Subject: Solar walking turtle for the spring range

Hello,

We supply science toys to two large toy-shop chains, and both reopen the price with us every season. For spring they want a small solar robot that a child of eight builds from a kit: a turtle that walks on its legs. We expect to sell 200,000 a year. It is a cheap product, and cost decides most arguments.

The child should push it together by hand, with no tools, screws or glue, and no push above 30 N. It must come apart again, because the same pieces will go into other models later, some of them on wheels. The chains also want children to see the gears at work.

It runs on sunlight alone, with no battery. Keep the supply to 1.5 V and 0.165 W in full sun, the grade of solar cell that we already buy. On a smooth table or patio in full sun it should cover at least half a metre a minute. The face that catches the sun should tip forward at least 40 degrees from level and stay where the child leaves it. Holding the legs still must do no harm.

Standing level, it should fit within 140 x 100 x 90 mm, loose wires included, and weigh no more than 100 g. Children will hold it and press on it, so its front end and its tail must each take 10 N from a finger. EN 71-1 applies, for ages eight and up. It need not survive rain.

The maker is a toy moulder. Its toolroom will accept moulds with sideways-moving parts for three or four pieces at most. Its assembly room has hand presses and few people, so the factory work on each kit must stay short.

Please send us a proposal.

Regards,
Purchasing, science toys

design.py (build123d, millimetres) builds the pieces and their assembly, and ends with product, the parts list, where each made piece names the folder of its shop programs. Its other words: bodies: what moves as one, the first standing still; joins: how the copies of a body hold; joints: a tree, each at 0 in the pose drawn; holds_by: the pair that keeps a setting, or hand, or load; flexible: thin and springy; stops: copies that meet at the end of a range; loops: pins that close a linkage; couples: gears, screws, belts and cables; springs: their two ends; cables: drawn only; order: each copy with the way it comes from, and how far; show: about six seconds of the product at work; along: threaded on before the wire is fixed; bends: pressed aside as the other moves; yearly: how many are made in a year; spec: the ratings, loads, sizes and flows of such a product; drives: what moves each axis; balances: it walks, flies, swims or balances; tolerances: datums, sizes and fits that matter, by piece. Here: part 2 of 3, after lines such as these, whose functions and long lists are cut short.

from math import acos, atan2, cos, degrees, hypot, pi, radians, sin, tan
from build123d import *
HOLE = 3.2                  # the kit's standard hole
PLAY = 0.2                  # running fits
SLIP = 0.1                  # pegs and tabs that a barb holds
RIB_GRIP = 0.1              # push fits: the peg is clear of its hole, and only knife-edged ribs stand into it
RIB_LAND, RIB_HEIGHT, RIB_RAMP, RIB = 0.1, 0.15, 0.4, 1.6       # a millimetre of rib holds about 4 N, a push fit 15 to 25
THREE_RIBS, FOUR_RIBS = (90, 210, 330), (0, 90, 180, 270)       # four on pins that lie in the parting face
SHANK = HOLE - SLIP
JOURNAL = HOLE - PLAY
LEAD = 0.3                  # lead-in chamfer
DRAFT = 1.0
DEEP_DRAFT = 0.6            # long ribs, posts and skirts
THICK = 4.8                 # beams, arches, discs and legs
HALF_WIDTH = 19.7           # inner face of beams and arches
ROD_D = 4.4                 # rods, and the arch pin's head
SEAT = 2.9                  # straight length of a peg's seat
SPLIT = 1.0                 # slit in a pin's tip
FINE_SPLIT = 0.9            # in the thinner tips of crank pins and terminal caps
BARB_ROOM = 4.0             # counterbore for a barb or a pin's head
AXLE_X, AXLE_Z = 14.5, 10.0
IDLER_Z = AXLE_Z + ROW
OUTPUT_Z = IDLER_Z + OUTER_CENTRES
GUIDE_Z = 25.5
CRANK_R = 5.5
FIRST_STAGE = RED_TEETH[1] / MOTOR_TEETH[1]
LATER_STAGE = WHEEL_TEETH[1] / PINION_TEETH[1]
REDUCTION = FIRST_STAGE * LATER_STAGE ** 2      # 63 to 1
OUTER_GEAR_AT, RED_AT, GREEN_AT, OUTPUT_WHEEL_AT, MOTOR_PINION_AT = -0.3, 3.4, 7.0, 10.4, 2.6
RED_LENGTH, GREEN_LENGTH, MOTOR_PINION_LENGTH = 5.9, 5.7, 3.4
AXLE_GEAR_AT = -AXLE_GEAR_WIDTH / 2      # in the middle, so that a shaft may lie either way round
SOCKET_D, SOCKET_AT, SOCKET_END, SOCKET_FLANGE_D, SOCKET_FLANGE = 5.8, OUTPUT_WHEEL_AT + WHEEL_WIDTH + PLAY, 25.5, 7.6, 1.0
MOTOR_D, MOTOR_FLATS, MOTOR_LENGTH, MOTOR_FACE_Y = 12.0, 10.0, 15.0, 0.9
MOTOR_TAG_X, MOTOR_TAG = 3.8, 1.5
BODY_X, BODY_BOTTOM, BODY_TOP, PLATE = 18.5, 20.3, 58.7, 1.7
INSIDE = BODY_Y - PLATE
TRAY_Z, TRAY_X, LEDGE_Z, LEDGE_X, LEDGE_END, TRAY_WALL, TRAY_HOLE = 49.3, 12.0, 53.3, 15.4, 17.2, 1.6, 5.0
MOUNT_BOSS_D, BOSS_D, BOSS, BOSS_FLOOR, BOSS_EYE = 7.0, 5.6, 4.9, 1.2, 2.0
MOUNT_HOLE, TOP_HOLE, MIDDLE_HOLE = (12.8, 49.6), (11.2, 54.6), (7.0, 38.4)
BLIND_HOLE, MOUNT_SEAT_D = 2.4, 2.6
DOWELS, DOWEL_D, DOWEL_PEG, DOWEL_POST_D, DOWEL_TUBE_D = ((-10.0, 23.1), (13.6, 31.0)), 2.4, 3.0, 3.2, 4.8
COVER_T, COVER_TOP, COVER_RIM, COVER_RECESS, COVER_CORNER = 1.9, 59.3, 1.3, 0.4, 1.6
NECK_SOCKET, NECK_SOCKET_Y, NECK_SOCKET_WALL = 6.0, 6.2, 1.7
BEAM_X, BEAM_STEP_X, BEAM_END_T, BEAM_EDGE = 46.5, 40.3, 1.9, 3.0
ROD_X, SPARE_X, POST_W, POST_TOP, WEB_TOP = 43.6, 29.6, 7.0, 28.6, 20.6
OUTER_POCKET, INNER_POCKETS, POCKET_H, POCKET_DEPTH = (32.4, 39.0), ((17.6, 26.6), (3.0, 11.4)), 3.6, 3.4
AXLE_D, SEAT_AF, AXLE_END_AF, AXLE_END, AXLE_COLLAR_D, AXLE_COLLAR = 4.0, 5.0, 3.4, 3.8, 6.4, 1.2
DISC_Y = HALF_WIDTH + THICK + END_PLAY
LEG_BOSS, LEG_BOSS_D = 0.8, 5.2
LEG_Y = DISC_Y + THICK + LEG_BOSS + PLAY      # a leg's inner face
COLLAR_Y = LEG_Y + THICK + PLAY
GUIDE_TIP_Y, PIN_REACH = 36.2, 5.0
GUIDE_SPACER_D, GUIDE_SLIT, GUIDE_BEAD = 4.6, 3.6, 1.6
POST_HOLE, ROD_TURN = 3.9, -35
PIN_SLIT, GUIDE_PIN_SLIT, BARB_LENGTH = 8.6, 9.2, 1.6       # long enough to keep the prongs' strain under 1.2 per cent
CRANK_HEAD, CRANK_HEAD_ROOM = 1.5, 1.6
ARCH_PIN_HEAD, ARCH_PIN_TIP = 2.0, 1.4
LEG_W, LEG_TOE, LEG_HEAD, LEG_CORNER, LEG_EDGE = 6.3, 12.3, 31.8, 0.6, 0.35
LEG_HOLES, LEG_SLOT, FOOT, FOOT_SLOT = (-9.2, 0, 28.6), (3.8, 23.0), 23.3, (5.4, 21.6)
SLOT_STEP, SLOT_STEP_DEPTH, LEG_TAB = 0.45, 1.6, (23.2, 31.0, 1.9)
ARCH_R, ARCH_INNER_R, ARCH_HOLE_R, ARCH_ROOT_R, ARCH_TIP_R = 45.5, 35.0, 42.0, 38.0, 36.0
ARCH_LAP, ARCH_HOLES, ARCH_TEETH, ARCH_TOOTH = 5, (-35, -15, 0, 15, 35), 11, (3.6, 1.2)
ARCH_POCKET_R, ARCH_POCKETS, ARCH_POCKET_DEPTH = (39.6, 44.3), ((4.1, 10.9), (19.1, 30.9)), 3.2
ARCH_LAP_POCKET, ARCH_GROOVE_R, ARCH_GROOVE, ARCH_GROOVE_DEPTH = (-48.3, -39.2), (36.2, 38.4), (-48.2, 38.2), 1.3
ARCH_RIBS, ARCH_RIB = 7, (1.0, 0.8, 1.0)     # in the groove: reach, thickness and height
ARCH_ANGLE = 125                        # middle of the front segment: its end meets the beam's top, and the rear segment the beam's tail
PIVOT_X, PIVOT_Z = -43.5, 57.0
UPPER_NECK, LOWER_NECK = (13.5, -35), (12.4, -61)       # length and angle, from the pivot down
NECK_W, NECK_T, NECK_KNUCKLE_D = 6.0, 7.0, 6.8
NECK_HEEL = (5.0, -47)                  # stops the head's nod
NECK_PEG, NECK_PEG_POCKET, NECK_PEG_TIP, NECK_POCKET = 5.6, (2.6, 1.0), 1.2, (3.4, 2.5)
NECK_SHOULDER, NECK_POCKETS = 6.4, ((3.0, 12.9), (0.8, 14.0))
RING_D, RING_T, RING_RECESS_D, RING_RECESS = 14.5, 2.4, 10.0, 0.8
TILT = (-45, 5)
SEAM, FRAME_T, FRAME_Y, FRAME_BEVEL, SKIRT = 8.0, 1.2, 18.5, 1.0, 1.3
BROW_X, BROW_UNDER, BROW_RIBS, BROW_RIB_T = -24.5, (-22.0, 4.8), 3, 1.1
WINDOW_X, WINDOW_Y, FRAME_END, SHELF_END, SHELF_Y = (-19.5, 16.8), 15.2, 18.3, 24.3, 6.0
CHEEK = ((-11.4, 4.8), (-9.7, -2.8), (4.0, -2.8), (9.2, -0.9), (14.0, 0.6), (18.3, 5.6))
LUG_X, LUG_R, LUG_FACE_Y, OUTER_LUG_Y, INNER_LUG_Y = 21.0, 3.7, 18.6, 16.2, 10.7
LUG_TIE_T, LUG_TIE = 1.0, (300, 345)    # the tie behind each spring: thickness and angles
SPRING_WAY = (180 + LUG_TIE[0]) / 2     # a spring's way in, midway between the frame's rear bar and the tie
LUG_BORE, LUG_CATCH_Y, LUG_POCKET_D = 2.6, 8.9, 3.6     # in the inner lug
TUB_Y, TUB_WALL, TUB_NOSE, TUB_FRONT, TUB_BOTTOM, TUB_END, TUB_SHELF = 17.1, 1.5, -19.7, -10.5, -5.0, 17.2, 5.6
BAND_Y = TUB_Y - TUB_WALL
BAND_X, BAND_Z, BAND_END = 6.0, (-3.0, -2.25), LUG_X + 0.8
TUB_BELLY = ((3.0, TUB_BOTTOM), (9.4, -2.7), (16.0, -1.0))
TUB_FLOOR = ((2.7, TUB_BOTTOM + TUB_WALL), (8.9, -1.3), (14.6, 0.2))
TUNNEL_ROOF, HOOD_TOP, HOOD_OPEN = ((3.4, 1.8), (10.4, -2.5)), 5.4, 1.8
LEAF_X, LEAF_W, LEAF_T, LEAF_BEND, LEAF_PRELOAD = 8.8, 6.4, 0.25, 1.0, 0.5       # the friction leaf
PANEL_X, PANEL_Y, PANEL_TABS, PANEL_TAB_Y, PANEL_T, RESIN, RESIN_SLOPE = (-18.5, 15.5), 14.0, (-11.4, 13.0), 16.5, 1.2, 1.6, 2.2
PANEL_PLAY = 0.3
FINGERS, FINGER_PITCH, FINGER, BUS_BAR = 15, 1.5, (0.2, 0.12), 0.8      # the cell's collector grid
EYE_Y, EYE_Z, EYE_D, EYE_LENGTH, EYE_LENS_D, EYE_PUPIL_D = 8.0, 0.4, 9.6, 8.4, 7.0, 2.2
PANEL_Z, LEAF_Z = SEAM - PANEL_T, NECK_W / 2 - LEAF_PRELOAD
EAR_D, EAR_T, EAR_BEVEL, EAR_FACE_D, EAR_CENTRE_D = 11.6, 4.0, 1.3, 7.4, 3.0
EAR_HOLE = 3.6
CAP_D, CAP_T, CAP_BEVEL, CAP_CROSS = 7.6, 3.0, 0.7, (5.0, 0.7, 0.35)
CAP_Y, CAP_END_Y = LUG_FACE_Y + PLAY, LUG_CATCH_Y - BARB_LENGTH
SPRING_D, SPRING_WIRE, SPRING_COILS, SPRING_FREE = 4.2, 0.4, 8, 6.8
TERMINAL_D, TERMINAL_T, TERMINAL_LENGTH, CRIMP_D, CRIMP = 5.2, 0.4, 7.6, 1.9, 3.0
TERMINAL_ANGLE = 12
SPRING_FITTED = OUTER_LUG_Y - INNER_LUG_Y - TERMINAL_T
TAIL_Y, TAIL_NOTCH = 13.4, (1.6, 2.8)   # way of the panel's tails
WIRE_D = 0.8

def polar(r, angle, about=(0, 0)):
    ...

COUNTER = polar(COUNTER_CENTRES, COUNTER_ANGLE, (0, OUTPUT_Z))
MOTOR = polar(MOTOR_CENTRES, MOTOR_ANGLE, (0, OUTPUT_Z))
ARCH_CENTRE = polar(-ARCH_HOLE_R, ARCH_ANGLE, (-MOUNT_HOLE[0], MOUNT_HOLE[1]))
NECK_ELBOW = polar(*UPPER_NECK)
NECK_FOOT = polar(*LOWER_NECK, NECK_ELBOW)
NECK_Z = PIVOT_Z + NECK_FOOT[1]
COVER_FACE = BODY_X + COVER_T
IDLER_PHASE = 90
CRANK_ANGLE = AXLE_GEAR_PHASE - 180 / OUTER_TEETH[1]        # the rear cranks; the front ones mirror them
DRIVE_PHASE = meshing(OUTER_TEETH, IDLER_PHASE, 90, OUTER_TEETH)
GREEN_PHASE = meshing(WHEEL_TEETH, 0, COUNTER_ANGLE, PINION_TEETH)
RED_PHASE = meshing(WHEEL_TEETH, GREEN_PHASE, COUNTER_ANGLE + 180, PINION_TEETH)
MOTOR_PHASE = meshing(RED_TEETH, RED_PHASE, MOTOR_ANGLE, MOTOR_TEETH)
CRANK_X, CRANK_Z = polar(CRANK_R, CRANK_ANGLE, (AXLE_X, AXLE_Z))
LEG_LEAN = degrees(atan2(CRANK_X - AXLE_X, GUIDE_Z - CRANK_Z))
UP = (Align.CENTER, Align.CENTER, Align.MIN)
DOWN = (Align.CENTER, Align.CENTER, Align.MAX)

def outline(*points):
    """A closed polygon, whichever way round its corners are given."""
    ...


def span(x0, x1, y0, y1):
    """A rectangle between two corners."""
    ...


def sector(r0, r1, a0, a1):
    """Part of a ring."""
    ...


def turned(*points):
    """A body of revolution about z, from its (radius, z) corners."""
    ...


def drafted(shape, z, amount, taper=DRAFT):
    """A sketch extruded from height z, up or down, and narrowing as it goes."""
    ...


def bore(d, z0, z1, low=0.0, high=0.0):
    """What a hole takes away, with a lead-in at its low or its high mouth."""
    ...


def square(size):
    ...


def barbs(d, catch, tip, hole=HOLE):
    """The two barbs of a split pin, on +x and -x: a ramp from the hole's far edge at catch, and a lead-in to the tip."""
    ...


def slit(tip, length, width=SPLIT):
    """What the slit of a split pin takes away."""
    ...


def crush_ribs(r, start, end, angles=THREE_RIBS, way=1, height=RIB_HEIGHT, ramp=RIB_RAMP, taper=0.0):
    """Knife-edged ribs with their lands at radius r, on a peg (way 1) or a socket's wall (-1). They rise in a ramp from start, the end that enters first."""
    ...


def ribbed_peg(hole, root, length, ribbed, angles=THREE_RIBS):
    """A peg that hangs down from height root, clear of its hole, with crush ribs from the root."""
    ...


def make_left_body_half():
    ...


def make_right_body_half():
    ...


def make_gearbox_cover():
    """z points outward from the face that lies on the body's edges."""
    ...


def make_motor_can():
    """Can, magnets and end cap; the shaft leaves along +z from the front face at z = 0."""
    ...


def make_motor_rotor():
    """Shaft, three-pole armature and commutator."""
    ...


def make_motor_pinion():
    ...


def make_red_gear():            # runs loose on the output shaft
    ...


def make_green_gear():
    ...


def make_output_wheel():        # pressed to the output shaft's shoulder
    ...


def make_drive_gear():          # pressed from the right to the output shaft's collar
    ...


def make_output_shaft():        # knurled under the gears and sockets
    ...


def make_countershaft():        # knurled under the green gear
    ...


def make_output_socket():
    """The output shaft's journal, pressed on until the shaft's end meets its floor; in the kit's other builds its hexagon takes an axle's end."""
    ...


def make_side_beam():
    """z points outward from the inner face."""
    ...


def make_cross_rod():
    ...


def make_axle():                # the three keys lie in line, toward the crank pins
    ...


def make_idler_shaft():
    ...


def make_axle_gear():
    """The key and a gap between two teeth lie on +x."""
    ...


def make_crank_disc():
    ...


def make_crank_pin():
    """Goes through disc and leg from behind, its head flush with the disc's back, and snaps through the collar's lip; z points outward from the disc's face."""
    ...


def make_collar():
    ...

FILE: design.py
def make_guide_pin():
    """Holds the beam's post to the body; a leg's slot slips over its beaded tip. z points outward from the post's face."""
    face, catch = HALF_WIDTH + THICK, INSIDE - BOSS - HALF_WIDTH - THICK
    low, spacer, tip = catch - BARB_LENGTH, LEG_Y - PLAY - face, GUIDE_TIP_Y - face
    r, thick, collar, bead = JOURNAL / 2, (POST_HOLE - SLIP) / 2, GUIDE_SPACER_D / 2, tip - GUIDE_BEAD
    with BuildPart() as pin:
        add(turned((0, low), (SHANK / 2 - LEAD, low), (SHANK / 2, low + 2 * LEAD), (SHANK / 2, low + GUIDE_PIN_SLIT), (thick, low + GUIDE_PIN_SLIT + LEAD), (thick, 0),
                   (collar, 0), (collar, spacer - LEAD), (collar - LEAD, spacer), (r, spacer), (r, bead - 2 * LEAD), (r - LEAD / 2, bead - LEAD), (r - LEAD / 2, bead),
                   (SHANK / 2, bead), (SHANK / 2, tip - 2 * LEAD), (r - LEAD / 2, tip), (0, tip)))
        add(barbs(SHANK, catch, low, HOLE + SLIP))
        add([slit(low, GUIDE_PIN_SLIT), slit(tip, GUIDE_SLIT)], mode=Mode.SUBTRACT)
    return pin.part


def make_arch_pin():
    """The arch's dowel: its shank lies in the arch and the side plate, and its thinner, ribbed tip grips deeper in the body. z points outward from the arch's face."""
    tip, r, floor, step = ARCH_PIN_HEAD + ARCH_PIN_TIP, ROD_D / 2, BEAM_END_T - THICK, INSIDE - HALF_WIDTH - THICK
    with BuildPart() as pin:
        add(turned((0, step), (SHANK / 2 - LEAD / 2, step), (SHANK / 2, step + LEAD), (SHANK / 2, floor), ((BARB_ROOM - PLAY) / 2, floor), ((BARB_ROOM - PLAY) / 2, SLIP),
                   (r, SLIP), (r, ARCH_PIN_HEAD), (r - LEAD, ARCH_PIN_HEAD + LEAD), (r - LEAD, tip - LEAD), (r - 2 * LEAD, tip), (0, tip)))
        add(ribbed_peg(MOUNT_SEAT_D, step, THICK + PIN_REACH + step, RIB + 2 * LEAD, FOUR_RIBS))
        with Locations((0, 0, tip)):
            Box(SPLIT, 2 * ROD_D, ARCH_PIN_TIP + LEAD, align=DOWN, mode=Mode.SUBTRACT)
    return pin.part


def make_leg_a():
    """Left rear and right front. The crank hole is the origin, the foot points along +x, the outer face along +z."""
    w, t = LEG_W / 2, THICK / 2
    slots = (((0, sum(LEG_SLOT) / 2), LEG_SLOT[1] - LEG_SLOT[0], 90), ((sum(FOOT_SLOT) / 2, 0), FOOT_SLOT[1] - FOOT_SLOT[0], 0))
    with BuildPart() as leg:
        with BuildSketch(mode=Mode.PRIVATE) as side:
            add(outline((-w, -LEG_TOE), (w, -LEG_TOE), (w, -w), (FOOT, -w), (FOOT, w), (w, w), (w, LEG_HEAD), (-w, LEG_HEAD)))
            fillet(side.vertices(), LEG_CORNER)
        add([drafted(side.sketch, 0, t), drafted(side.sketch, 0, -t)])
        chamfer(leg.faces().sort_by(Axis.Z)[0].edges() + leg.faces().sort_by(Axis.Z)[-1].edges(), LEG_EDGE)
        with BuildSketch():
            with BuildLine():
                low, high, out = LEG_TAB
                Polyline((w + out - 0.5, high), (w - 0.6, high), (w - 0.6, low), (w + out - 0.5, low))
                ThreePointArc((w + out - 0.5, low), (w + out, (low + high) / 2), (w + out - 0.5, high))
            make_face()
        extrude(amount=LEG_EDGE - t)
        with Locations((0, 0, -t)):     # keeps the leg off the disc
            Cylinder(LEG_BOSS_D / 2, LEG_BOSS, align=DOWN)
        for y in LEG_HOLES:
            add(Pos(0, y) * bore(HOLE, -t if y else -t - LEG_BOSS, t, LEAD, LEAD), mode=Mode.SUBTRACT)
        with Locations((0, LEG_HOLES[0] / 2)):      # cored from the inner face
            add(drafted(span(-HOLE / 2, HOLE / 2, -HOLE / 2, HOLE / 2), -t, POCKET_DEPTH), mode=Mode.SUBTRACT)
        for grow, floor in ((0, -t), (SLOT_STEP, t - SLOT_STEP_DEPTH)):
            with BuildSketch(Plane.XY.offset(floor)):
                for centre, length, turn in slots:
                    with Locations(centre):
                        SlotOverall(length + grow, HOLE + 2 * grow, rotation=turn)
            extrude(amount=THICK, mode=Mode.SUBTRACT)
    return leg.part


def make_leg_b():
    """Left front and right rear."""
    with BuildPart() as leg:
        add(make_leg_a())
        mirror(about=Plane.YZ, mode=Mode.REPLACE)
    return leg.part


def make_arch_segment():
    """A quarter of the kit's wheel ring. Its middle lies on +x, and z points outward from the toothed face."""
    t, pitch = THICK / 2, 90 / ARCH_TEETH
    middle, face = Plane.XY.offset(t), Plane.XY.offset(THICK)
    base, land = ARCH_TOOTH
    with BuildPart() as segment:
        with BuildSketch(middle):
            add(sector(ARCH_ROOT_R, ARCH_R, ARCH_LAP - 45, ARCH_LAP + 45))
            with PolarLocations(0, ARCH_TEETH, ARCH_LAP - 45 + pitch / 2, 90):
                add(outline((ARCH_ROOT_R + 0.2, -base / 2), (ARCH_ROOT_R + 0.2, base / 2), (ARCH_TIP_R + 0.4, land / 2 + 0.4), (ARCH_TIP_R, land / 2 - 0.2),
                            (ARCH_TIP_R, 0.2 - land / 2), (ARCH_TIP_R + 0.4, -land / 2 - 0.4)))
        extrude(amount=-t)
        with BuildSketch(middle):
            add(sector(ARCH_INNER_R, ARCH_R, -ARCH_LAP - 45, 45 - ARCH_LAP))
        extrude(amount=t)
        rims = segment.edges().filter_by(GeomType.CIRCLE)
        chamfer([e for e in rims if e.length > ARCH_INNER_R and abs(e.center().Z - t) > t - 0.01], 0.5)
        with BuildSketch(mode=Mode.PRIVATE) as pockets:
            for a0, a1 in ARCH_POCKETS:
                add([sector(*ARCH_POCKET_R, a0, a1), sector(*ARCH_POCKET_R, -a1, -a0)])
        add(drafted(pockets.sketch, THICK, -ARCH_POCKET_DEPTH), mode=Mode.SUBTRACT)
        with BuildSketch(face):
            add(sector(*ARCH_POCKET_R, *ARCH_LAP_POCKET))
            add(sector(*ARCH_GROOVE_R, *ARCH_GROOVE))
        extrude(amount=-ARCH_GROOVE_DEPTH, mode=Mode.SUBTRACT)
        step, (reach, thick, high) = (ARCH_GROOVE[1] - ARCH_GROOVE[0]) / (ARCH_RIBS + 1), ARCH_RIB
        with BuildSketch(face.offset(-ARCH_GROOVE_DEPTH)):
            with PolarLocations(ARCH_GROOVE_R[1], ARCH_RIBS, ARCH_GROOVE[0] + step, ARCH_RIBS * step):
                Rectangle(2 * reach, thick)
        extrude(amount=high)
        with Locations(*(polar(ARCH_HOLE_R, a) for a in ARCH_HOLES)):
            add([bore(HOLE, 0, BEAM_END_T, low=LEAD), turned((0, BEAM_END_T), (BARB_ROOM / 2, BEAM_END_T), ((BARB_ROOM + SLIP) / 2, THICK), (0, THICK))], mode=Mode.SUBTRACT)
        with Locations(polar(ARCH_HOLE_R, 45)):
            add(bore(HOLE, 0, t, high=LEAD), mode=Mode.SUBTRACT)
        with Locations(polar(ARCH_HOLE_R, -45)):
            add(ribbed_peg(HOLE, t, t - PLAY / 2, t - PLAY / 2 - LEAD))
    return segment.part


def make_neck():
    """The head's pivot is the origin; x and y are the robot's x and z."""
    t, (foot_x, foot_z) = NECK_T / 2, NECK_FOOT
    ring = -COVER_FACE - RING_T + RING_RECESS - PIVOT_X
    catch = -BODY_X - COVER_RECESS + NECK_SOCKET - PIVOT_X
    end = catch + NECK_PEG_TIP
    with BuildPart() as neck:
        with BuildSketch(mode=Mode.PRIVATE) as side:
            for start, (length, angle) in (((0, 0), UPPER_NECK), (NECK_ELBOW, LOWER_NECK), ((0, 0), NECK_HEEL)):
                with Locations(polar(length / 2, angle, start)):
                    SlotCenterToCenter(length, NECK_W, rotation=angle)
            with Locations(NECK_FOOT):
                Circle(NECK_KNUCKLE_D / 2)
            add(span(foot_x, ring, foot_z - NECK_SHOULDER / 2, foot_z + NECK_SHOULDER / 2))
        add([drafted(side.sketch, 0, t), drafted(side.sketch, 0, -t)])
        with Locations(((foot_x + end) / 2, foot_z, 0)):
            Box(end - foot_x, NECK_PEG, NECK_PEG)
        chamfer(neck.faces().sort_by(Axis.X)[-1].edges(), LEAD)
        with BuildSketch(mode=Mode.PRIVATE) as pockets:
            for start, (_, angle), (first, last) in zip(((0, 0), NECK_ELBOW), (UPPER_NECK, LOWER_NECK), NECK_POCKETS):
                with Locations(polar((first + last) / 2, angle, start)):
                    SlotOverall(last - first, NECK_POCKET[0], rotation=angle)
        add([drafted(pockets.sketch, s * t, -s * NECK_POCKET[1]) for s in (-1, 1)], mode=Mode.SUBTRACT)
        for s in (-1, 1):       # the cover's latches drop into these
            add(drafted(span(ring, catch, foot_z - NECK_PEG_POCKET[0] / 2, foot_z + NECK_PEG_POCKET[0] / 2), s * NECK_PEG / 2, -s * NECK_PEG_POCKET[1]), mode=Mode.SUBTRACT)
        add(bore(HOLE, -t, t, LEAD, LEAD), mode=Mode.SUBTRACT)
    return neck.part


def make_neck_ring():
    """z points forward from the cover's face."""
    with BuildPart() as ring:
        with BuildSketch():
            Circle(RING_D / 2)
        extrude(amount=RING_T, taper=DRAFT)
        fillet(ring.edges().group_by(Axis.Z)[-1], 0.6)
        add(bore(RING_RECESS_D, RING_T - RING_RECESS, RING_T, high=LEAD), mode=Mode.SUBTRACT)
        extrude(square(NECK_PEG + PLAY), amount=RING_T, mode=Mode.SUBTRACT)
    return ring.part


def drafted_slab(profile, half_width, way=-1):
    """A side profile (x, z) carried across the head: half_width at the seam, and narrower (way -1) or wider (1) below it."""
    low = SEAM - 20
    foot = half_width + way * (SEAM - low) * tan(radians(DEEP_DRAFT))
    with BuildPart(mode=Mode.PRIVATE) as slab:
        with BuildSketch(Plane.XZ):
            add(profile)
        extrude(amount=2 * FRAME_Y, both=True)
        with BuildSketch(Plane.YZ):
            add(outline((-half_width, SEAM), (-foot, low), (foot, low), (half_width, SEAM)))
        extrude(amount=-2 * BROW_X, both=True, mode=Mode.INTERSECT)
    return slab.part


def across(solid, x, z, side):
    """A body of revolution laid along y through (x, z), its z pointing outward on that side."""
    return Pos(x, 0, z) * Rot(-90 * side, 0, 0) * solid


def panel_outline(grow=0.0, ears=PANEL_TAB_Y):
    with BuildSketch(mode=Mode.PRIVATE) as shape:
        add(span(PANEL_X[0] - grow, PANEL_X[1] + grow, -PANEL_Y - grow, PANEL_Y + grow))
        add(span(PANEL_TABS[0] - grow, PANEL_TABS[1] + grow, -ears, ears))
    return shape.sketch


def make_lower_head():
    """The tub that carries the panel and the eyes; the pivot is the origin."""
    lean = tan(radians(DEEP_DRAFT)) * (TUB_SHELF - TUB_BOTTOM)
    w, gap = TUB_WALL, NECK_T / 2 + PLAY / 2
    belly = outline((TUB_NOSE, SEAM), (TUB_NOSE + 0.1, TUB_SHELF), (TUB_FRONT, TUB_SHELF), (TUB_FRONT + lean, TUB_BOTTOM), *TUB_BELLY, (TUB_END, SEAM))
    room = outline((TUB_FRONT + w, SEAM), (TUB_FRONT + w + lean, TUB_BOTTOM + w), *TUB_FLOOR, (PANEL_X[1], SEAM))
    (x0, z0), (x1, z1) = TUNNEL_ROOF
    front = -NECK_W / 2 - PLAY / 2
    # The neck's tunnel is open at the top, where the friction leaf lies between its side walls
    tunnel = outline((front, HOOD_OPEN), (front - lean, TUB_BOTTOM - 1), (x1 + 2.6, TUB_BOTTOM - 1), (x1, z1), (x0, z0))
    trough = span(front - w - 1, x0 + w + 2, HOOD_OPEN, SEAM)
    hood = outline((front - w, HOOD_TOP), (front - w - lean, TUB_BOTTOM + 0.5), (3, TUB_BOTTOM + 0.5), (x1 + 1.4, z1 + 1.0), (x0 + w + 1.4, z0), (x0 + w, HOOD_TOP))
    stop = outline((LEAF_X + PLAY, HOOD_TOP), (LEAF_X + PLAY - lean / 2, z1 + w), (LEAF_X + PLAY + FRAME_T + lean / 2, z1 + w - 0.8), (LEAF_X + PLAY + FRAME_T, HOOD_TOP))
    with BuildSketch(mode=Mode.PRIVATE) as band:       # shows under the rear edge of each cheek
        add(outline((BAND_X, BAND_Z[0]), *TUB_BELLY[1:], (BAND_END, SEAM - LUG_R - 0.6), (BAND_END, SEAM - 2), *((x, z - 0.15) for x, z in CHEEK[:2:-1]), (BAND_X, BAND_Z[1])))
        with Locations((LUG_X, SEAM)):
            Circle(LUG_R + 0.1, mode=Mode.SUBTRACT)
    with BuildPart() as tub:
        add(drafted_slab(belly, TUB_Y))
        add(drafted_slab(band.sketch, FRAME_Y) - drafted_slab(span(0, 2 * LUG_X, TUB_BOTTOM, SEAM), BAND_Y, 1))
        add(drafted_slab(room, TUB_Y - w), mode=Mode.SUBTRACT)
        add([drafted_slab(hood, gap + w, 1), drafted_slab(stop, LEAF_W / 4, 1)])
        add([drafted_slab(tunnel, gap, 1), drafted_slab(trough, gap + PLAY)], mode=Mode.SUBTRACT)
        with BuildSketch(Plane.XY.offset(SEAM)):
            add(panel_outline(PANEL_PLAY, FRAME_Y))     # the board's ears lie in notches right through the walls
        extrude(amount=-PANEL_T - SLIP, mode=Mode.SUBTRACT)
        with Locations(*((TUB_END - 1, s * TAIL_Y, SEAM) for s in (-1, 1))):
            Box(4, *TAIL_NOTCH, align=DOWN, mode=Mode.SUBTRACT)
        for s in (-1, 1):
            add([across(bore(EAR_HOLE, BAND_Y - 1, TUB_Y, high=LEAD), 0, 0, s), across(bore(JOURNAL + SLIP, 0, gap + w + 0.2), 0, 0, s)], mode=Mode.SUBTRACT)
            with Locations(Pos(TUB_FRONT, s * EYE_Y, EYE_Z) * Rot(0, 90, 0)):
                add(bore(HOLE, 0, w + 0.5, low=LEAD), mode=Mode.SUBTRACT)
    return tub.part


def barb_pocket(side):
    """What the room for a terminal cap's barbs takes away from under an inner lug."""
    r, y0, y1, lean = LUG_POCKET_D / 2, CAP_END_Y - SLIP, LUG_CATCH_Y, LUG_R * tan(radians(DRAFT))
    with BuildPart(mode=Mode.PRIVATE) as pocket:
        for z, grow in ((SEAM, 0), (SEAM - LUG_R, lean)):
            with BuildSketch(Plane.XY.offset(z)):
                add(span(LUG_X - r - grow, LUG_X + r + grow, side * (y0 - grow), side * (y1 + grow)))
        loft()
        add(across(bore(LUG_POCKET_D, y0, y1), LUG_X, SEAM, side))
    return pocket.part


def make_panel_frame():
    """Window, brow, cheeks and terminal lugs; the pivot is the origin."""
    top, under_z = SEAM + FRAME_T, BROW_UNDER[1]
    side = outline((BROW_X, SEAM), BROW_UNDER, *CHEEK, (FRAME_END, SEAM))
    wall_x = TUB_NOSE - PLAY
    with BuildPart() as frame:
        with BuildSketch(Plane.YZ.offset(BROW_X)):
            add(outline((-FRAME_Y, SEAM), (FRAME_Y, SEAM), (FRAME_Y - FRAME_BEVEL, top), (FRAME_BEVEL - FRAME_Y, top)))
        extrude(amount=FRAME_END - BROW_X)
        with BuildSketch(Plane.XY.offset(SEAM)):
            add(span(FRAME_END, SHELF_END, -SHELF_Y, SHELF_Y))
            add(span(FRAME_END, LUG_X, 1 - INNER_LUG_Y, INNER_LUG_Y - 1))
        extrude(amount=FRAME_T)
        with BuildSketch(Plane.XY.offset(SEAM)):
            add(span(*WINDOW_X, -WINDOW_Y, WINDOW_Y))
        extrude(amount=FRAME_T, mode=Mode.SUBTRACT)
        add(drafted_slab(side, FRAME_Y) - drafted_slab(span(2 * BROW_X + 1, 2 * LUG_X, TUB_BOTTOM, SEAM), FRAME_Y - SKIRT, 1))
        # the brow: a wall with ribs in front of it
        with BuildSketch(Plane.XZ):
            add(outline((wall_x, SEAM), (wall_x - 0.05, under_z), (wall_x - 1.1, under_z), (wall_x - 1.15, SEAM)))
        extrude(amount=FRAME_Y - SKIRT / 2, both=True)
        rib = outline((BROW_X, SEAM), BROW_UNDER, (wall_x - 0.5, under_z), (wall_x - 0.5, SEAM))
        with Locations(*((0, (k - (BROW_RIBS - 1) / 2) * 2 * (FRAME_Y - SKIRT / 2) / (BROW_RIBS + 1), 0) for k in range(BROW_RIBS))):
            add(drafted_slab(rib, BROW_RIB_T / 2))
        for s in (-1, 1):
            add(across(turned((0, OUTER_LUG_Y), (LUG_R - LEAD, OUTER_LUG_Y), (LUG_R, OUTER_LUG_Y + LEAD), (LUG_R, FRAME_Y - LEAD), (LUG_R - LEAD, LUG_FACE_Y), (0, LUG_FACE_Y)), LUG_X, SEAM, s))
            add(across(turned((0, SHELF_Y - 1), (2.0, SHELF_Y - 1), (LUG_R - 0.5, SHELF_Y + 1), (LUG_R - 0.5, INNER_LUG_Y - 1.8), (LUG_R, INNER_LUG_Y - 1.8), (LUG_R, INNER_LUG_Y - LEAD),
                              (LUG_R - LEAD, INNER_LUG_Y), (0, INNER_LUG_Y)), LUG_X, SEAM, s))
            # a tie joins the outer lug to the inner one; the gap in front of it passes the spring on its tail, and holds the wider terminal in line for the cap
            with BuildSketch(Plane.XZ.offset(-s * (INNER_LUG_Y - LEAD))):
                with Locations((LUG_X, SEAM)):
                    add(sector(LUG_R - LUG_TIE_T, LUG_R, *LUG_TIE))
            extrude(amount=-s * (OUTER_LUG_Y - INNER_LUG_Y + 2 * LEAD))
            add(across(bore(HOLE, OUTER_LUG_Y, LUG_FACE_Y, high=LEAD), LUG_X, SEAM, s), mode=Mode.SUBTRACT)
            add([across(bore(LUG_BORE, LUG_CATCH_Y - LEAD, INNER_LUG_Y, high=LEAD), LUG_X, SEAM, s), barb_pocket(s)], mode=Mode.SUBTRACT)
            add(across(bore(EAR_HOLE, TUB_Y - 1, FRAME_Y + 1), 0, 0, s), mode=Mode.SUBTRACT)
    return frame.part


def make_solar_panel():
    """Cells on a backing board under poured resin; the board's two ears reach under the frame, and its underside is z = 0."""
    length, middle = PANEL_X[1] - PANEL_X[0], sum(PANEL_X) / 2
    with BuildPart() as panel:
        extrude(panel_outline(), amount=PANEL_T)
        for rise, draw_in in ((0, 0.05), (0.7, 0.35), (1, 1)):
            with BuildSketch(Plane.XY.offset(PANEL_T + rise * RESIN)):
                with Locations((middle, 0)):
                    RectangleRounded(length - 2 * draw_in * RESIN_SLOPE, 2 * (PANEL_Y - draw_in * RESIN_SLOPE), 1.0)
        loft()
        with Locations((middle, 0, PANEL_T + RESIN)):
            with GridLocations(0, FINGER_PITCH, 1, FINGERS):
                Box(length - 2 * RESIN_SLOPE - 1, *FINGER)
            with Locations((RESIN_SLOPE + BUS_BAR - length / 2, 0)):
                Box(BUS_BAR, FINGERS * FINGER_PITCH, 2 * FINGER[1])
    return panel.part


def make_friction_leaf():
    """Its ends bear on the panel's back and its middle on the neck's eye; drawn free."""
    with BuildPart() as leaf:
        with BuildSketch(Plane.XZ) as side:
            add(span(-LEAF_X, LEAF_X, LEAF_Z, PANEL_Z))
            fillet(side.vertices().group_by(Axis.Y)[0], LEAF_BEND + LEAF_T)
            with Locations((0, PANEL_Z)):
                RectangleRounded(2 * (LEAF_X - LEAF_T), 2 * (PANEL_Z - LEAF_Z - LEAF_T), LEAF_BEND, mode=Mode.SUBTRACT)
        extrude(amount=LEAF_W / 2, both=True)
    return leaf.part


def make_eye():
    """Hollow from behind, round a stem that ends in one of the kit's pegs; z points forward from the head's front wall."""
    r, stem, slim = EYE_D / 2, (HOLE + PLAY) / 2, EYE_LENGTH * tan(radians(DEEP_DRAFT))
    lens = EYE_LENGTH - 0.7
    with BuildPart() as eye:
        add(turned((0, 0), (stem, 0), (stem + slim, lens - TUB_WALL), (r - TUB_WALL - slim, lens - TUB_WALL), (r - TUB_WALL, 0), (r, 0), (r - slim, EYE_LENGTH - LEAD),
                   (r - slim - LEAD, EYE_LENGTH), (EYE_LENS_D / 2 + LEAD, EYE_LENGTH), (EYE_LENS_D / 2, lens), (EYE_PUPIL_D / 2, lens), (EYE_PUPIL_D / 2 - 0.1, lens - 0.4), (0, lens - 0.4)))
        add(ribbed_peg(HOLE, 0, TUB_WALL + RIB_RAMP + LEAD, TUB_WALL + RIB_RAMP))
    return eye.part


def make_ear_cap():
    """Its stem pins the frame to the lower head and is the head's pivot; z points outward from the cheek."""
    r, pivot, stem, root = EAR_D / 2, JOURNAL / 2, (EAR_HOLE - PLAY) / 2, (EAR_HOLE + PLAY) / 2
    tip, seat, grip = 0.3 - FRAME_Y, NECK_T / 2 + TUB_WALL + 0.6 - FRAME_Y, TUB_Y - TUB_WALL - FRAME_Y
    with BuildPart() as ear:
        add(turned((0, tip), (pivot - LEAD, tip), (pivot, tip + LEAD), (pivot, seat), (stem, grip), (stem, 0), (root, 0), (root + 0.05, EAR_T - 1.8),
                   (r - 1.5, EAR_T - 1.8), (r - 1.4, 0), (r, 0),
                   (r - 0.06, EAR_T - EAR_BEVEL), (r - EAR_BEVEL, EAR_T), (EAR_FACE_D / 2 + LEAD, EAR_T), (EAR_FACE_D / 2, EAR_T - 0.4), (EAR_CENTRE_D / 2 + 0.1, EAR_T - 0.4),
                   (EAR_CENTRE_D / 2, EAR_T - 0.2), (0, EAR_T - 0.2)))
        add(crush_ribs((EAR_HOLE + RIB_GRIP) / 2, grip, 0))
    return ear.part


def make_terminal_cap():
    """A split pin that slips through outer lug, terminal and spring, and snaps into the inner lug, where its tip stops it; z points outward from under its head."""
    r, stem, neck = CAP_D / 2, SHANK / 2, (LUG_BORE - SLIP) / 2
    tip, catch, step = CAP_END_Y - CAP_Y, LUG_CATCH_Y - CAP_Y, INNER_LUG_Y + PLAY - CAP_Y
    with BuildPart() as cap:
        add(turned((0, tip), (neck - LEAD / 2, tip), (neck, tip + LEAD), (neck, step), (stem, step + 2 * LEAD), (stem, 0),
                   (r, (r - stem) * tan(radians(DRAFT))), (r, CAP_T - CAP_BEVEL), (r - CAP_BEVEL, CAP_T), (0, CAP_T)))
        add(barbs(2 * neck, catch, tip, LUG_BORE))
        add(slit(tip, PIN_SLIT, FINE_SPLIT), mode=Mode.SUBTRACT)
        with Locations((0, 0, CAP_T)):
            Box(*CAP_CROSS, align=DOWN, mode=Mode.SUBTRACT)
            Box(*CAP_CROSS, rotation=(0, 0, 90), align=DOWN, mode=Mode.SUBTRACT)
    return cap.part


def make_contact_spring():
    with BuildPart() as spring:
        Cylinder(SPRING_D / 2, SPRING_FITTED, align=UP)
        Cylinder(SPRING_D / 2 - SPRING_WIRE, SPRING_FITTED, align=UP, mode=Mode.SUBTRACT)
    return spring.part


def make_ring_terminal():
    """The crimp points along +x."""
    with BuildPart() as terminal:
        with BuildSketch():
            Circle(TERMINAL_D / 2)
            add(span(0, TERMINAL_LENGTH - CRIMP + 0.5, -0.8, 0.8))
            Circle(HOLE / 2, mode=Mode.SUBTRACT)
        extrude(amount=TERMINAL_T)
        with Locations(Pos(TERMINAL_LENGTH, 0, TERMINAL_T / 2) * Rot(0, 90, 0)):
            Cylinder(CRIMP_D / 2, CRIMP, align=DOWN)
            Cylinder(WIRE_D / 2 + 0.05, CRIMP - 0.8, align=DOWN, mode=Mode.SUBTRACT)
    return terminal.part


LEFT, RIGHT = -1, 1
SIDES = (LEFT, RIGHT)
FRONT, REAR = -1, 1


def facing(side, x, out, z, angle=0):
    """The place of a piece whose z points outward on that side, out from the middle; angle turns its x from the robot's +x toward +z."""
    return Pos(x, side * out, z) * (Rot(90, 0, 0) * Rot(0, 0, angle) if side == LEFT else Rot(-90, 0, 0) * Rot(0, 0, -angle))


def crank_angle(end):
    return CRANK_ANGLE if end == REAR else 180 - CRANK_ANGLE


def leg_place(side, end):
    return facing(side, end * CRANK_X, LEG_Y + THICK / 2, CRANK_Z, end * LEG_LEAN + (180 if side == RIGHT else 0))


def on_arch(angle):
    return polar(ARCH_HOLE_R, ARCH_ANGLE + angle, ARCH_CENTRE)


CORNERS = [(side, end) for side in SIDES for end in (FRONT, REAR)]      # left front, left rear, right front, right rear
LUG = (PIVOT_X + LUG_X, PIVOT_Z + SEAM)
HEAD = Pos(PIVOT_X, 0, PIVOT_Z)

if __name__ == "__main__":
    cover, socket, beam, rod, axle, axle_gear = make_gearbox_cover(), make_output_socket(), make_side_beam(), make_cross_rod(), make_axle(), make_axle_gear()
    disc, crank_pin, collar, guide_pin, leg_a, leg_b = make_crank_disc(), make_crank_pin(), make_collar(), make_guide_pin(), make_leg_a(), make_leg_b()
    segment, arch_pin, eye, ear, cap = make_arch_segment(), make_arch_pin(), make_eye(), make_ear_cap(), make_terminal_cap()
    spring, terminal = make_contact_spring(), make_ring_terminal()
    rods = [(-ROD_X, AXLE_Z), (ROD_X, AXLE_Z), on_arch(ARCH_HOLES[-1]), on_arch(-90)]
    assembly = Compound(children=[
        facing(LEFT, 0, INSIDE, 0) * make_left_body_half(),  # Left body half-1
        facing(RIGHT, 0, INSIDE, 0, 180) * make_right_body_half(),  # Right body half-1
        *[Pos(end * BODY_X, 0, 0) * Rot(0, 0, 90 * end) * Rot(90, 0, 0) * cover for end in (FRONT, REAR)],  # Gearbox cover
        facing(LEFT, MOTOR[0], -MOTOR_FACE_Y, MOTOR[1]) * make_motor_can(),  # Motor can-1
        facing(LEFT, MOTOR[0], -MOTOR_FACE_Y, MOTOR[1]) * make_motor_rotor(),  # Motor rotor-1
        facing(LEFT, MOTOR[0], MOTOR_PINION_AT, MOTOR[1], MOTOR_PHASE) * make_motor_pinion(),  # Motor pinion-1
        facing(LEFT, 0, RED_AT, OUTPUT_Z, RED_PHASE) * make_red_gear(),  # Red gear-1
        facing(LEFT, COUNTER[0], GREEN_AT, COUNTER[1], GREEN_PHASE) * make_green_gear(),  # Green gear-1
        facing(LEFT, COUNTER[0], 0, COUNTER[1]) * make_countershaft(),  # Countershaft-1
        facing(LEFT, 0, OUTPUT_WHEEL_AT, OUTPUT_Z) * make_output_wheel(),  # Output wheel-1
        facing(LEFT, 0, 0, OUTPUT_Z) * make_output_shaft(),  # Output shaft-1
        facing(LEFT, 0, OUTER_GEAR_AT, OUTPUT_Z, DRIVE_PHASE) * make_drive_gear(),  # Drive gear-1
        *[facing(side, 0, SOCKET_AT, OUTPUT_Z) * socket for side in SIDES],  # Output socket
        *[facing(side, 0, HALF_WIDTH, 0, 90 + 90 * side) * beam for side in SIDES],  # Side beam
        *[facing(LEFT, x, 0, z, ROD_TURN) * rod for x, z in rods],  # Cross rod
        *[facing(RIGHT, end * AXLE_X, 0, AXLE_Z, crank_angle(end)) * axle for end in (FRONT, REAR)],  # Axle
        facing(RIGHT, 0, 0, IDLER_Z, IDLER_PHASE + 180) * make_idler_shaft(),  # Idler shaft-1
        *[facing(RIGHT, end * AXLE_X, AXLE_GEAR_AT, AXLE_Z, crank_angle(end)) * axle_gear for end in (FRONT, REAR)],  # Axle gear
        facing(RIGHT, 0, AXLE_GEAR_AT, IDLER_Z, IDLER_PHASE + 180) * axle_gear,  # Axle gear-3
        *[facing(side, end * AXLE_X, DISC_Y, AXLE_Z, crank_angle(end)) * disc for side, end in CORNERS],  # Crank disc
        *[facing(side, end * CRANK_X, DISC_Y + THICK, CRANK_Z) * crank_pin for side, end in CORNERS],  # Crank pin
        *[facing(side, end * CRANK_X, COLLAR_Y, CRANK_Z) * collar for side, end in CORNERS],  # Collar
        *[facing(side, end * AXLE_X, HALF_WIDTH + THICK, GUIDE_Z, 45) * guide_pin for side, end in CORNERS],  # Guide pin
        *[leg_place(side, end) * leg_a for side, end in ((LEFT, REAR), (RIGHT, FRONT))],  # Leg A
        *[leg_place(side, end) * leg_b for side, end in ((LEFT, FRONT), (RIGHT, REAR))],  # Leg B
        *[facing(side, ARCH_CENTRE[0], HALF_WIDTH, ARCH_CENTRE[1], ARCH_ANGLE - turn) * segment for side in SIDES for turn in (0, 90)],  # Arch segment
        *[facing(side, -MOUNT_HOLE[0], HALF_WIDTH + THICK, MOUNT_HOLE[1], 120) * arch_pin for side in SIDES],  # Arch pin
        facing(LEFT, PIVOT_X, 0, PIVOT_Z) * make_neck(),  # Neck-1
        Pos(-COVER_FACE, 0, NECK_Z) * Rot(0, -90, 0) * make_neck_ring(),  # Neck ring-1
        HEAD * make_lower_head(),  # Lower head-1
        HEAD * make_friction_leaf(),  # Friction leaf-1
        HEAD * make_panel_frame(),  # Panel frame-1
        HEAD * Pos(0, 0, PANEL_Z) * make_solar_panel(),  # Solar panel-1
        *[HEAD * Pos(TUB_FRONT, side * EYE_Y, EYE_Z) * Rot(0, -90, 0) * eye for side in SIDES],  # Eye
        *[facing(side, PIVOT_X, FRAME_Y, PIVOT_Z) * ear for side in SIDES],  # Ear cap
        *[facing(side, LUG[0], CAP_Y, LUG[1]) * cap for side in SIDES],  # Terminal cap
        facing(LEFT, LUG[0], INNER_LUG_Y, LUG[1]) * spring,  # Contact spring-1
        facing(RIGHT, LUG[0], INNER_LUG_Y + TERMINAL_T, LUG[1]) * spring,  # Contact spring-2
        facing(LEFT, LUG[0], OUTER_LUG_Y - TERMINAL_T, LUG[1], TERMINAL_ANGLE) * terminal,  # Ring terminal-1
        facing(RIGHT, LUG[0], INNER_LUG_Y, LUG[1], TERMINAL_ANGLE) * terminal,  # Ring terminal-2
    ])

NAVY, LIME, GREY, WARM_GREY = "#1d3266 plastic", "#cfe03a plastic", "#d6d6d0 plastic", "#bdb4aa plastic"
ACETAL = "acetal (POM)"
MOTOR_UNIT = "DC motor N20 size, solar winding 1.5 V 44 mA, 17 ohm, precious-metal brushes, knurled shaft, with two leads"


def moulded(name, finish, material="ABS"):
    return {name: {"folder": name.lower().replace(" ", "_"), "material": material, "finish": finish}}


def copies(name, *numbers):
    return [f"{name}-{n}" for n in numbers]


def pressed(first, *others):
    return [[first, other, "press"] for other in others]


def snapped(first, *others):
    return [[first, other, "snap"] for other in others]


def hinge(name, moves, x, z, on="frame", y=0):
    """A plain bearing along y; positive is the way the cranks turn when the robot walks forward."""
    return {"name": name, "type": "hinge", "on": on, "moves": moves, "at": [x, y, z], "axis": [0, -1, 0]}


def lead(colour, d, *stretches):
    """A wire through the points of each (body, points), heading at each point from the one before to the one after."""
    way = [(body, point) for body, points in stretches for point in points]
    heading = lambda k: (Vector(way[min(k + 1, len(way) - 1)][1]) - Vector(way[max(k - 1, 0)][1])).normalized()
    return {"d": d, "finish": colour, "through": [[body, list(point), list(heading(k))] for k, (body, point) in enumerate(way)]}


def crimp(y):
    """A lead's last two points, which run into its ring terminal."""
    return [(x, y, z) for x, z in (polar(TERMINAL_LENGTH + out, TERMINAL_ANGLE, LUG) for out in (0.4, -1.5))]


def round_the_post(y):
    """A lead's turn and a half round the rear dowel post, which takes a pull off the motor's tags."""
    return [(x, y - 0.225 * k, z) for k in range(13) for x, z in [polar((DOWEL_TUBE_D + WIRE_D) / 2 + 0.05, 180 + 45 * k, DOWELS[1])]]


def put(names, way, travel):
    return {"put": [names] if isinstance(names, str) else names, "from": way, "travel": travel}


FROM_LEFT, FROM_RIGHT, FROM_ABOVE, FROM_FRONT, FROM_REAR = [0, -1, 0], [0, 1, 0], [0, 0, 1], [-1, 0, 0], [1, 0, 0]
FROM_BELOW, FROM_UNDER_LUGS = [0, 0, -1], [cos(radians(SPRING_WAY)), 0, sin(radians(SPRING_WAY))]
LEG_NAMES = ["left front leg", "left rear leg", "right front leg", "right rear leg"]
LEG_COPIES = ["Leg B-1", "Leg A-1", "Leg A-2", "Leg B-2"]
AXLE_NAMES = {FRONT: "front axle", REAR: "rear axle"}
LEG_MIDDLE = LEG_Y + THICK / 2
TAG_Y, WIRE_GAP_X = MOTOR_FACE_Y + MOTOR_LENGTH + MOTOR_TAG - 0.2, (LEDGE_END + BODY_X) / 2
VOLTS, PANEL_AMPS, RUNNING_AMPS, IDLE_AMPS, OHMS, TORQUE_PER_AMP = 1.5, 0.11, 0.044, 0.011, 17, 0.0041      # in full sun
FINGER_PRESS = 10       # N, a child's finger on the held robot
CRANK_RPM, EFFICIENCY = 40, 0.9 ** 5        # at the walk's mean load; five meshes with their bearings, the gearbox greased
RATED, STALL = (round(TORQUE_PER_AMP * (amps - IDLE_AMPS) * REDUCTION * EFFICIENCY, 4) for amps in (RUNNING_AMPS, VOLTS / OHMS))      # N m at the cranks
RIB_R, EAR_RIB_R, DOWEL_RIB_R, MOUNT_RIB_R = ((hole + RIB_GRIP) / 2 for hole in (HOLE, EAR_HOLE, DOWEL_D, MOUNT_SEAT_D))
LAP_PEG, LAP_HOLE = polar(ARCH_HOLE_R, -45), polar(ARCH_HOLE_R, 45)
MOUNT_SEATS = [(s * MOUNT_HOLE[0], MOUNT_HOLE[1], -RIB) for s in SIDES]
PUSH_FITS = {
    "Crank pin": [(RIB_R, 0, CRANK_HEAD_ROOM + RIB / 2 - THICK)],
    "Crank disc": [(CRANK_R, 0, THICK - SEAT / 2), (0, (AXLE_END_AF - RIB_GRIP) / 2, AXLE_END - RIB / 2)],
    "Arch pin": [(MOUNT_RIB_R, 0, INSIDE - HALF_WIDTH - THICK - RIB / 2)],
    "Arch segment": [(*LAP_HOLE, THICK / 4), (LAP_PEG[0], LAP_PEG[1] + RIB_R, THICK / 2 - RIB / 2)],
    "Eye": [(0, RIB_R, -TUB_WALL / 2)], "Ear cap": [(0, EAR_RIB_R, -SEAT / 2)],
    "Lower head": [at for s in SIDES for at in ((0, s * (BAND_Y + 0.5), 0), (TUB_FRONT + 1, s * EYE_Y, EYE_Z))],
    "Panel frame": [(0, s * (FRAME_Y - SKIRT / 2), 0) for s in SIDES],
    "Left body half": [*MOUNT_SEATS, *((x, z + DOWEL_RIB_R, -INSIDE - RIB / 2) for x, z in DOWELS)],
    "Right body half": [*MOUNT_SEATS, *((-x, z, RIB - INSIDE) for x, z in DOWELS)]}

product = {
    "name": "Solar turtle robot, walking toy from a push-together kit",
    "yearly": 200000,
    "pieces": {
        **moulded("Left body half", NAVY), **moulded("Right body half", NAVY), **moulded("Gearbox cover", "#3f8f96 clear", "PC"),
        **moulded("Motor pinion", "white plastic", ACETAL), **moulded("Red gear", "#c8281e plastic", ACETAL), **moulded("Green gear", "#3fa03a plastic", ACETAL),
        **moulded("Output wheel", "white plastic", ACETAL), **moulded("Drive gear", GREY, ACETAL), **moulded("Axle gear", GREY, ACETAL),
        **moulded("Output socket", LIME), **moulded("Side beam", GREY), **moulded("Cross rod", WARM_GREY), **moulded("Axle", WARM_GREY, ACETAL), **moulded("Idler shaft", WARM_GREY, ACETAL),
        **moulded("Crank disc", LIME), **moulded("Crank pin", WARM_GREY, ACETAL), **moulded("Collar", WARM_GREY), **moulded("Guide pin", WARM_GREY),
        **moulded("Leg A", NAVY), **moulded("Leg B", NAVY), **moulded("Arch segment", LIME), **moulded("Arch pin", WARM_GREY),
        **moulded("Neck", NAVY), **moulded("Neck ring", LIME), **moulded("Lower head", LIME), **moulded("Panel frame", NAVY),
        **moulded("Eye", LIME), **moulded("Ear cap", NAVY), **moulded("Terminal cap", "white plastic", ACETAL),
        "Friction leaf": {"folder": "friction_leaf", "material": "stainless spring steel 301", "finish": "stainless steel", "flexible": True},
        "Output shaft": {"folder": "output_shaft", "material": "cold-heading steel C10C", "finish": "nickel"},
        "Contact spring": {"folder": "contact_spring", "material": "spring steel", "finish": "nickel"},
        "Countershaft": {"folder": "countershaft", "material": "cold-heading steel C10C", "finish": "nickel"},
        "Motor can": {"bought": MOTOR_UNIT, "material": "steel", "finish": "zinc steel", "grams": 3.6},
        "Motor rotor": {"bought": MOTOR_UNIT, "material": "steel", "finish": "copper", "grams": 1.6},
        "Solar panel": {"bought": "solar panel 1.5 V 110 mA, resin coated, board 34 x 33 over its two side ears, with two tails", "material": "epoxy", "finish": "#1c1a2c plastic", "grams": 4},
        "Ring terminal": {"bought": "crimp ring terminal M3, plated brass, for 30 AWG", "material": "brass", "finish": "nickel", "grams": 0.1},
    },
    "bodies": {
        "frame": ["Right body half-1"],
        "head": ["Lower head-1", "Panel frame-1", "Solar panel-1", "Friction leaf-1", *(c for name in ("Eye", "Ear cap", "Terminal cap", "Contact spring", "Ring terminal") for c in copies(name, 1, 2))],
        "rotor": ["Motor rotor-1", "Motor pinion-1"],
        "red gear": ["Red gear-1"],
        "green gear": ["Green gear-1", "Countershaft-1"],
        "output": ["Output shaft-1", "Output wheel-1", "Drive gear-1", *copies("Output socket", 1, 2)],
        "idler": ["Idler shaft-1", "Axle gear-3"],
        **{AXLE_NAMES[end]: [f"Axle-{n}", f"Axle gear-{n}", *(c for name in ("Crank disc", "Crank pin", "Collar") for c in copies(name, n, n + 2))] for n, end in ((1, FRONT), (2, REAR))},
        **{name: [copy] for name, copy in zip(LEG_NAMES, LEG_COPIES)},
    },
    # The body stands on the beams' rests. The beams' posts lie between it and the guide pins' spacers, each arch between it and the arch pin's shoulder,
    # and the neck ring between the cover and the neck's shoulder.
    "joins": [
        *pressed("Right body half-1", "Left body half-1", "Motor can-1", "Arch pin-2"), *pressed("Left body half-1", "Arch pin-1"),
        *snapped("Left body half-1", *copies("Gearbox cover", 1, 2), *copies("Guide pin", 1, 2)),
        *snapped("Right body half-1", *copies("Gearbox cover", 1, 2), *copies("Guide pin", 3, 4)),
        *snapped("Side beam-1", *copies("Cross rod", 1, 2)), *snapped("Side beam-2", *copies("Cross rod", 1, 2)),
        *pressed("Arch segment-1", "Arch segment-2"), *pressed("Arch segment-3", "Arch segment-4"),
        *snapped("Cross rod-3", *copies("Arch segment", 1, 3)), *snapped("Cross rod-4", *copies("Arch segment", 2, 4)),
        *snapped("Neck-1", "Gearbox cover-1"),
        *pressed("Lower head-1", *copies("Eye", 1, 2), *copies("Ear cap", 1, 2)),
        *pressed("Panel frame-1", *copies("Ear cap", 1, 2)), *snapped("Panel frame-1", *copies("Terminal cap", 1, 2)),
        *pressed("Motor rotor-1", "Motor pinion-1"), *pressed("Countershaft-1", "Green gear-1"),
        *pressed("Output shaft-1", "Output wheel-1", "Drive gear-1", *copies("Output socket", 1, 2)),
        *snapped("Idler shaft-1", "Axle gear-3"), *snapped("Axle-1", "Axle gear-1"), *snapped("Axle-2", "Axle gear-2"),
        *pressed("Axle-1", *copies("Crank disc", 1, 3)), *pressed("Axle-2", *copies("Crank disc", 2, 4)),
        *(join for n in range(1, 5) for join in pressed(f"Crank pin-{n}", f"Crank disc-{n}") + snapped(f"Crank pin-{n}", f"Collar-{n}")),
    ],
    # The red gear runs loose on the output shaft; its hinge is given on the frame
    "joints": [
        hinge("front crank", "front axle", -AXLE_X, AXLE_Z), hinge("rear crank", "rear axle", AXLE_X, AXLE_Z), hinge("idler", "idler", 0, IDLER_Z),
        hinge("output", "output", 0, OUTPUT_Z), hinge("green gear", "green gear", *COUNTER), hinge("red gear", "red gear", 0, OUTPUT_Z, y=-RED_AT - RED_LENGTH / 2),
        hinge("motor", "rotor", *MOTOR, y=MOTOR_FACE_Y),
        *(hinge(name, name, end * CRANK_X, CRANK_Z, AXLE_NAMES[end], side * LEG_MIDDLE) for name, (side, end) in zip(LEG_NAMES, CORNERS)),
        {"name": "head tilt", "type": "hinge", "on": "frame", "moves": "head", "at": [PIVOT_X, 0, PIVOT_Z], "axis": [0, 1, 0], "range": list(TILT), "holds_by": ["Friction leaf-1", "Neck-1"]},
    ],
    "bends": [["Friction leaf-1", "Neck-1"]],
    "stops": [{"joint": "head tilt", "at": end, "between": ["Lower head-1", "Neck-1"]} for end in TILT],
    "loops": [{"between": [name, "frame"], "type": "slot", "at": [end * AXLE_X, side * LEG_MIDDLE, GUIDE_Z], "axis": [0, 1, 0], "along": [end * (AXLE_X - CRANK_X), 0, GUIDE_Z - CRANK_Z]}
              for name, (side, end) in zip(LEG_NAMES, CORNERS)],
    "couples": [
        {"follows": "idler", "drive": "front crank", "ratio": -1, "between": ["Axle gear-3", "Axle gear-1"]},
        {"follows": "rear crank", "drive": "idler", "ratio": -1, "between": ["Axle gear-2", "Axle gear-3"]},
        {"follows": "output", "drive": "idler", "ratio": -1, "between": ["Drive gear-1", "Axle gear-3"]},
        {"follows": "green gear", "drive": "output", "ratio": -LATER_STAGE, "between": ["Green gear-1", "Output wheel-1"]},
        {"follows": "red gear", "drive": "green gear", "ratio": -LATER_STAGE, "between": ["Red gear-1", "Green gear-1"]},
        {"follows": "motor", "drive": "red gear", "ratio": -FIRST_STAGE, "between": ["Motor pinion-1", "Red gear-1"]},
    ],
    "springs": [{"copy": f"Contact spring-{n}", "from": ["head", [LUG[0], side * y, LUG[1]]], "to": ["head", [LUG[0], side * (y + SPRING_FITTED), LUG[1]]]}
                for n, side, y in ((1, LEFT, INNER_LUG_Y), (2, RIGHT, INNER_LUG_Y + TERMINAL_T))],
    "drives": [{"joint": "front crank", "by": ["Motor can-1", "Motor rotor-1"], "rated": RATED, "peak": STALL, "speed": 6 * CRANK_RPM}],
    # It walks: the front and the rear toes carry it in turn, about 25 mm a crank turn, while it rocks 9 degrees onto the arches' tails
    # and 14 onto the beams' noses, which slide like a turtle's belly.
    "balances": True,
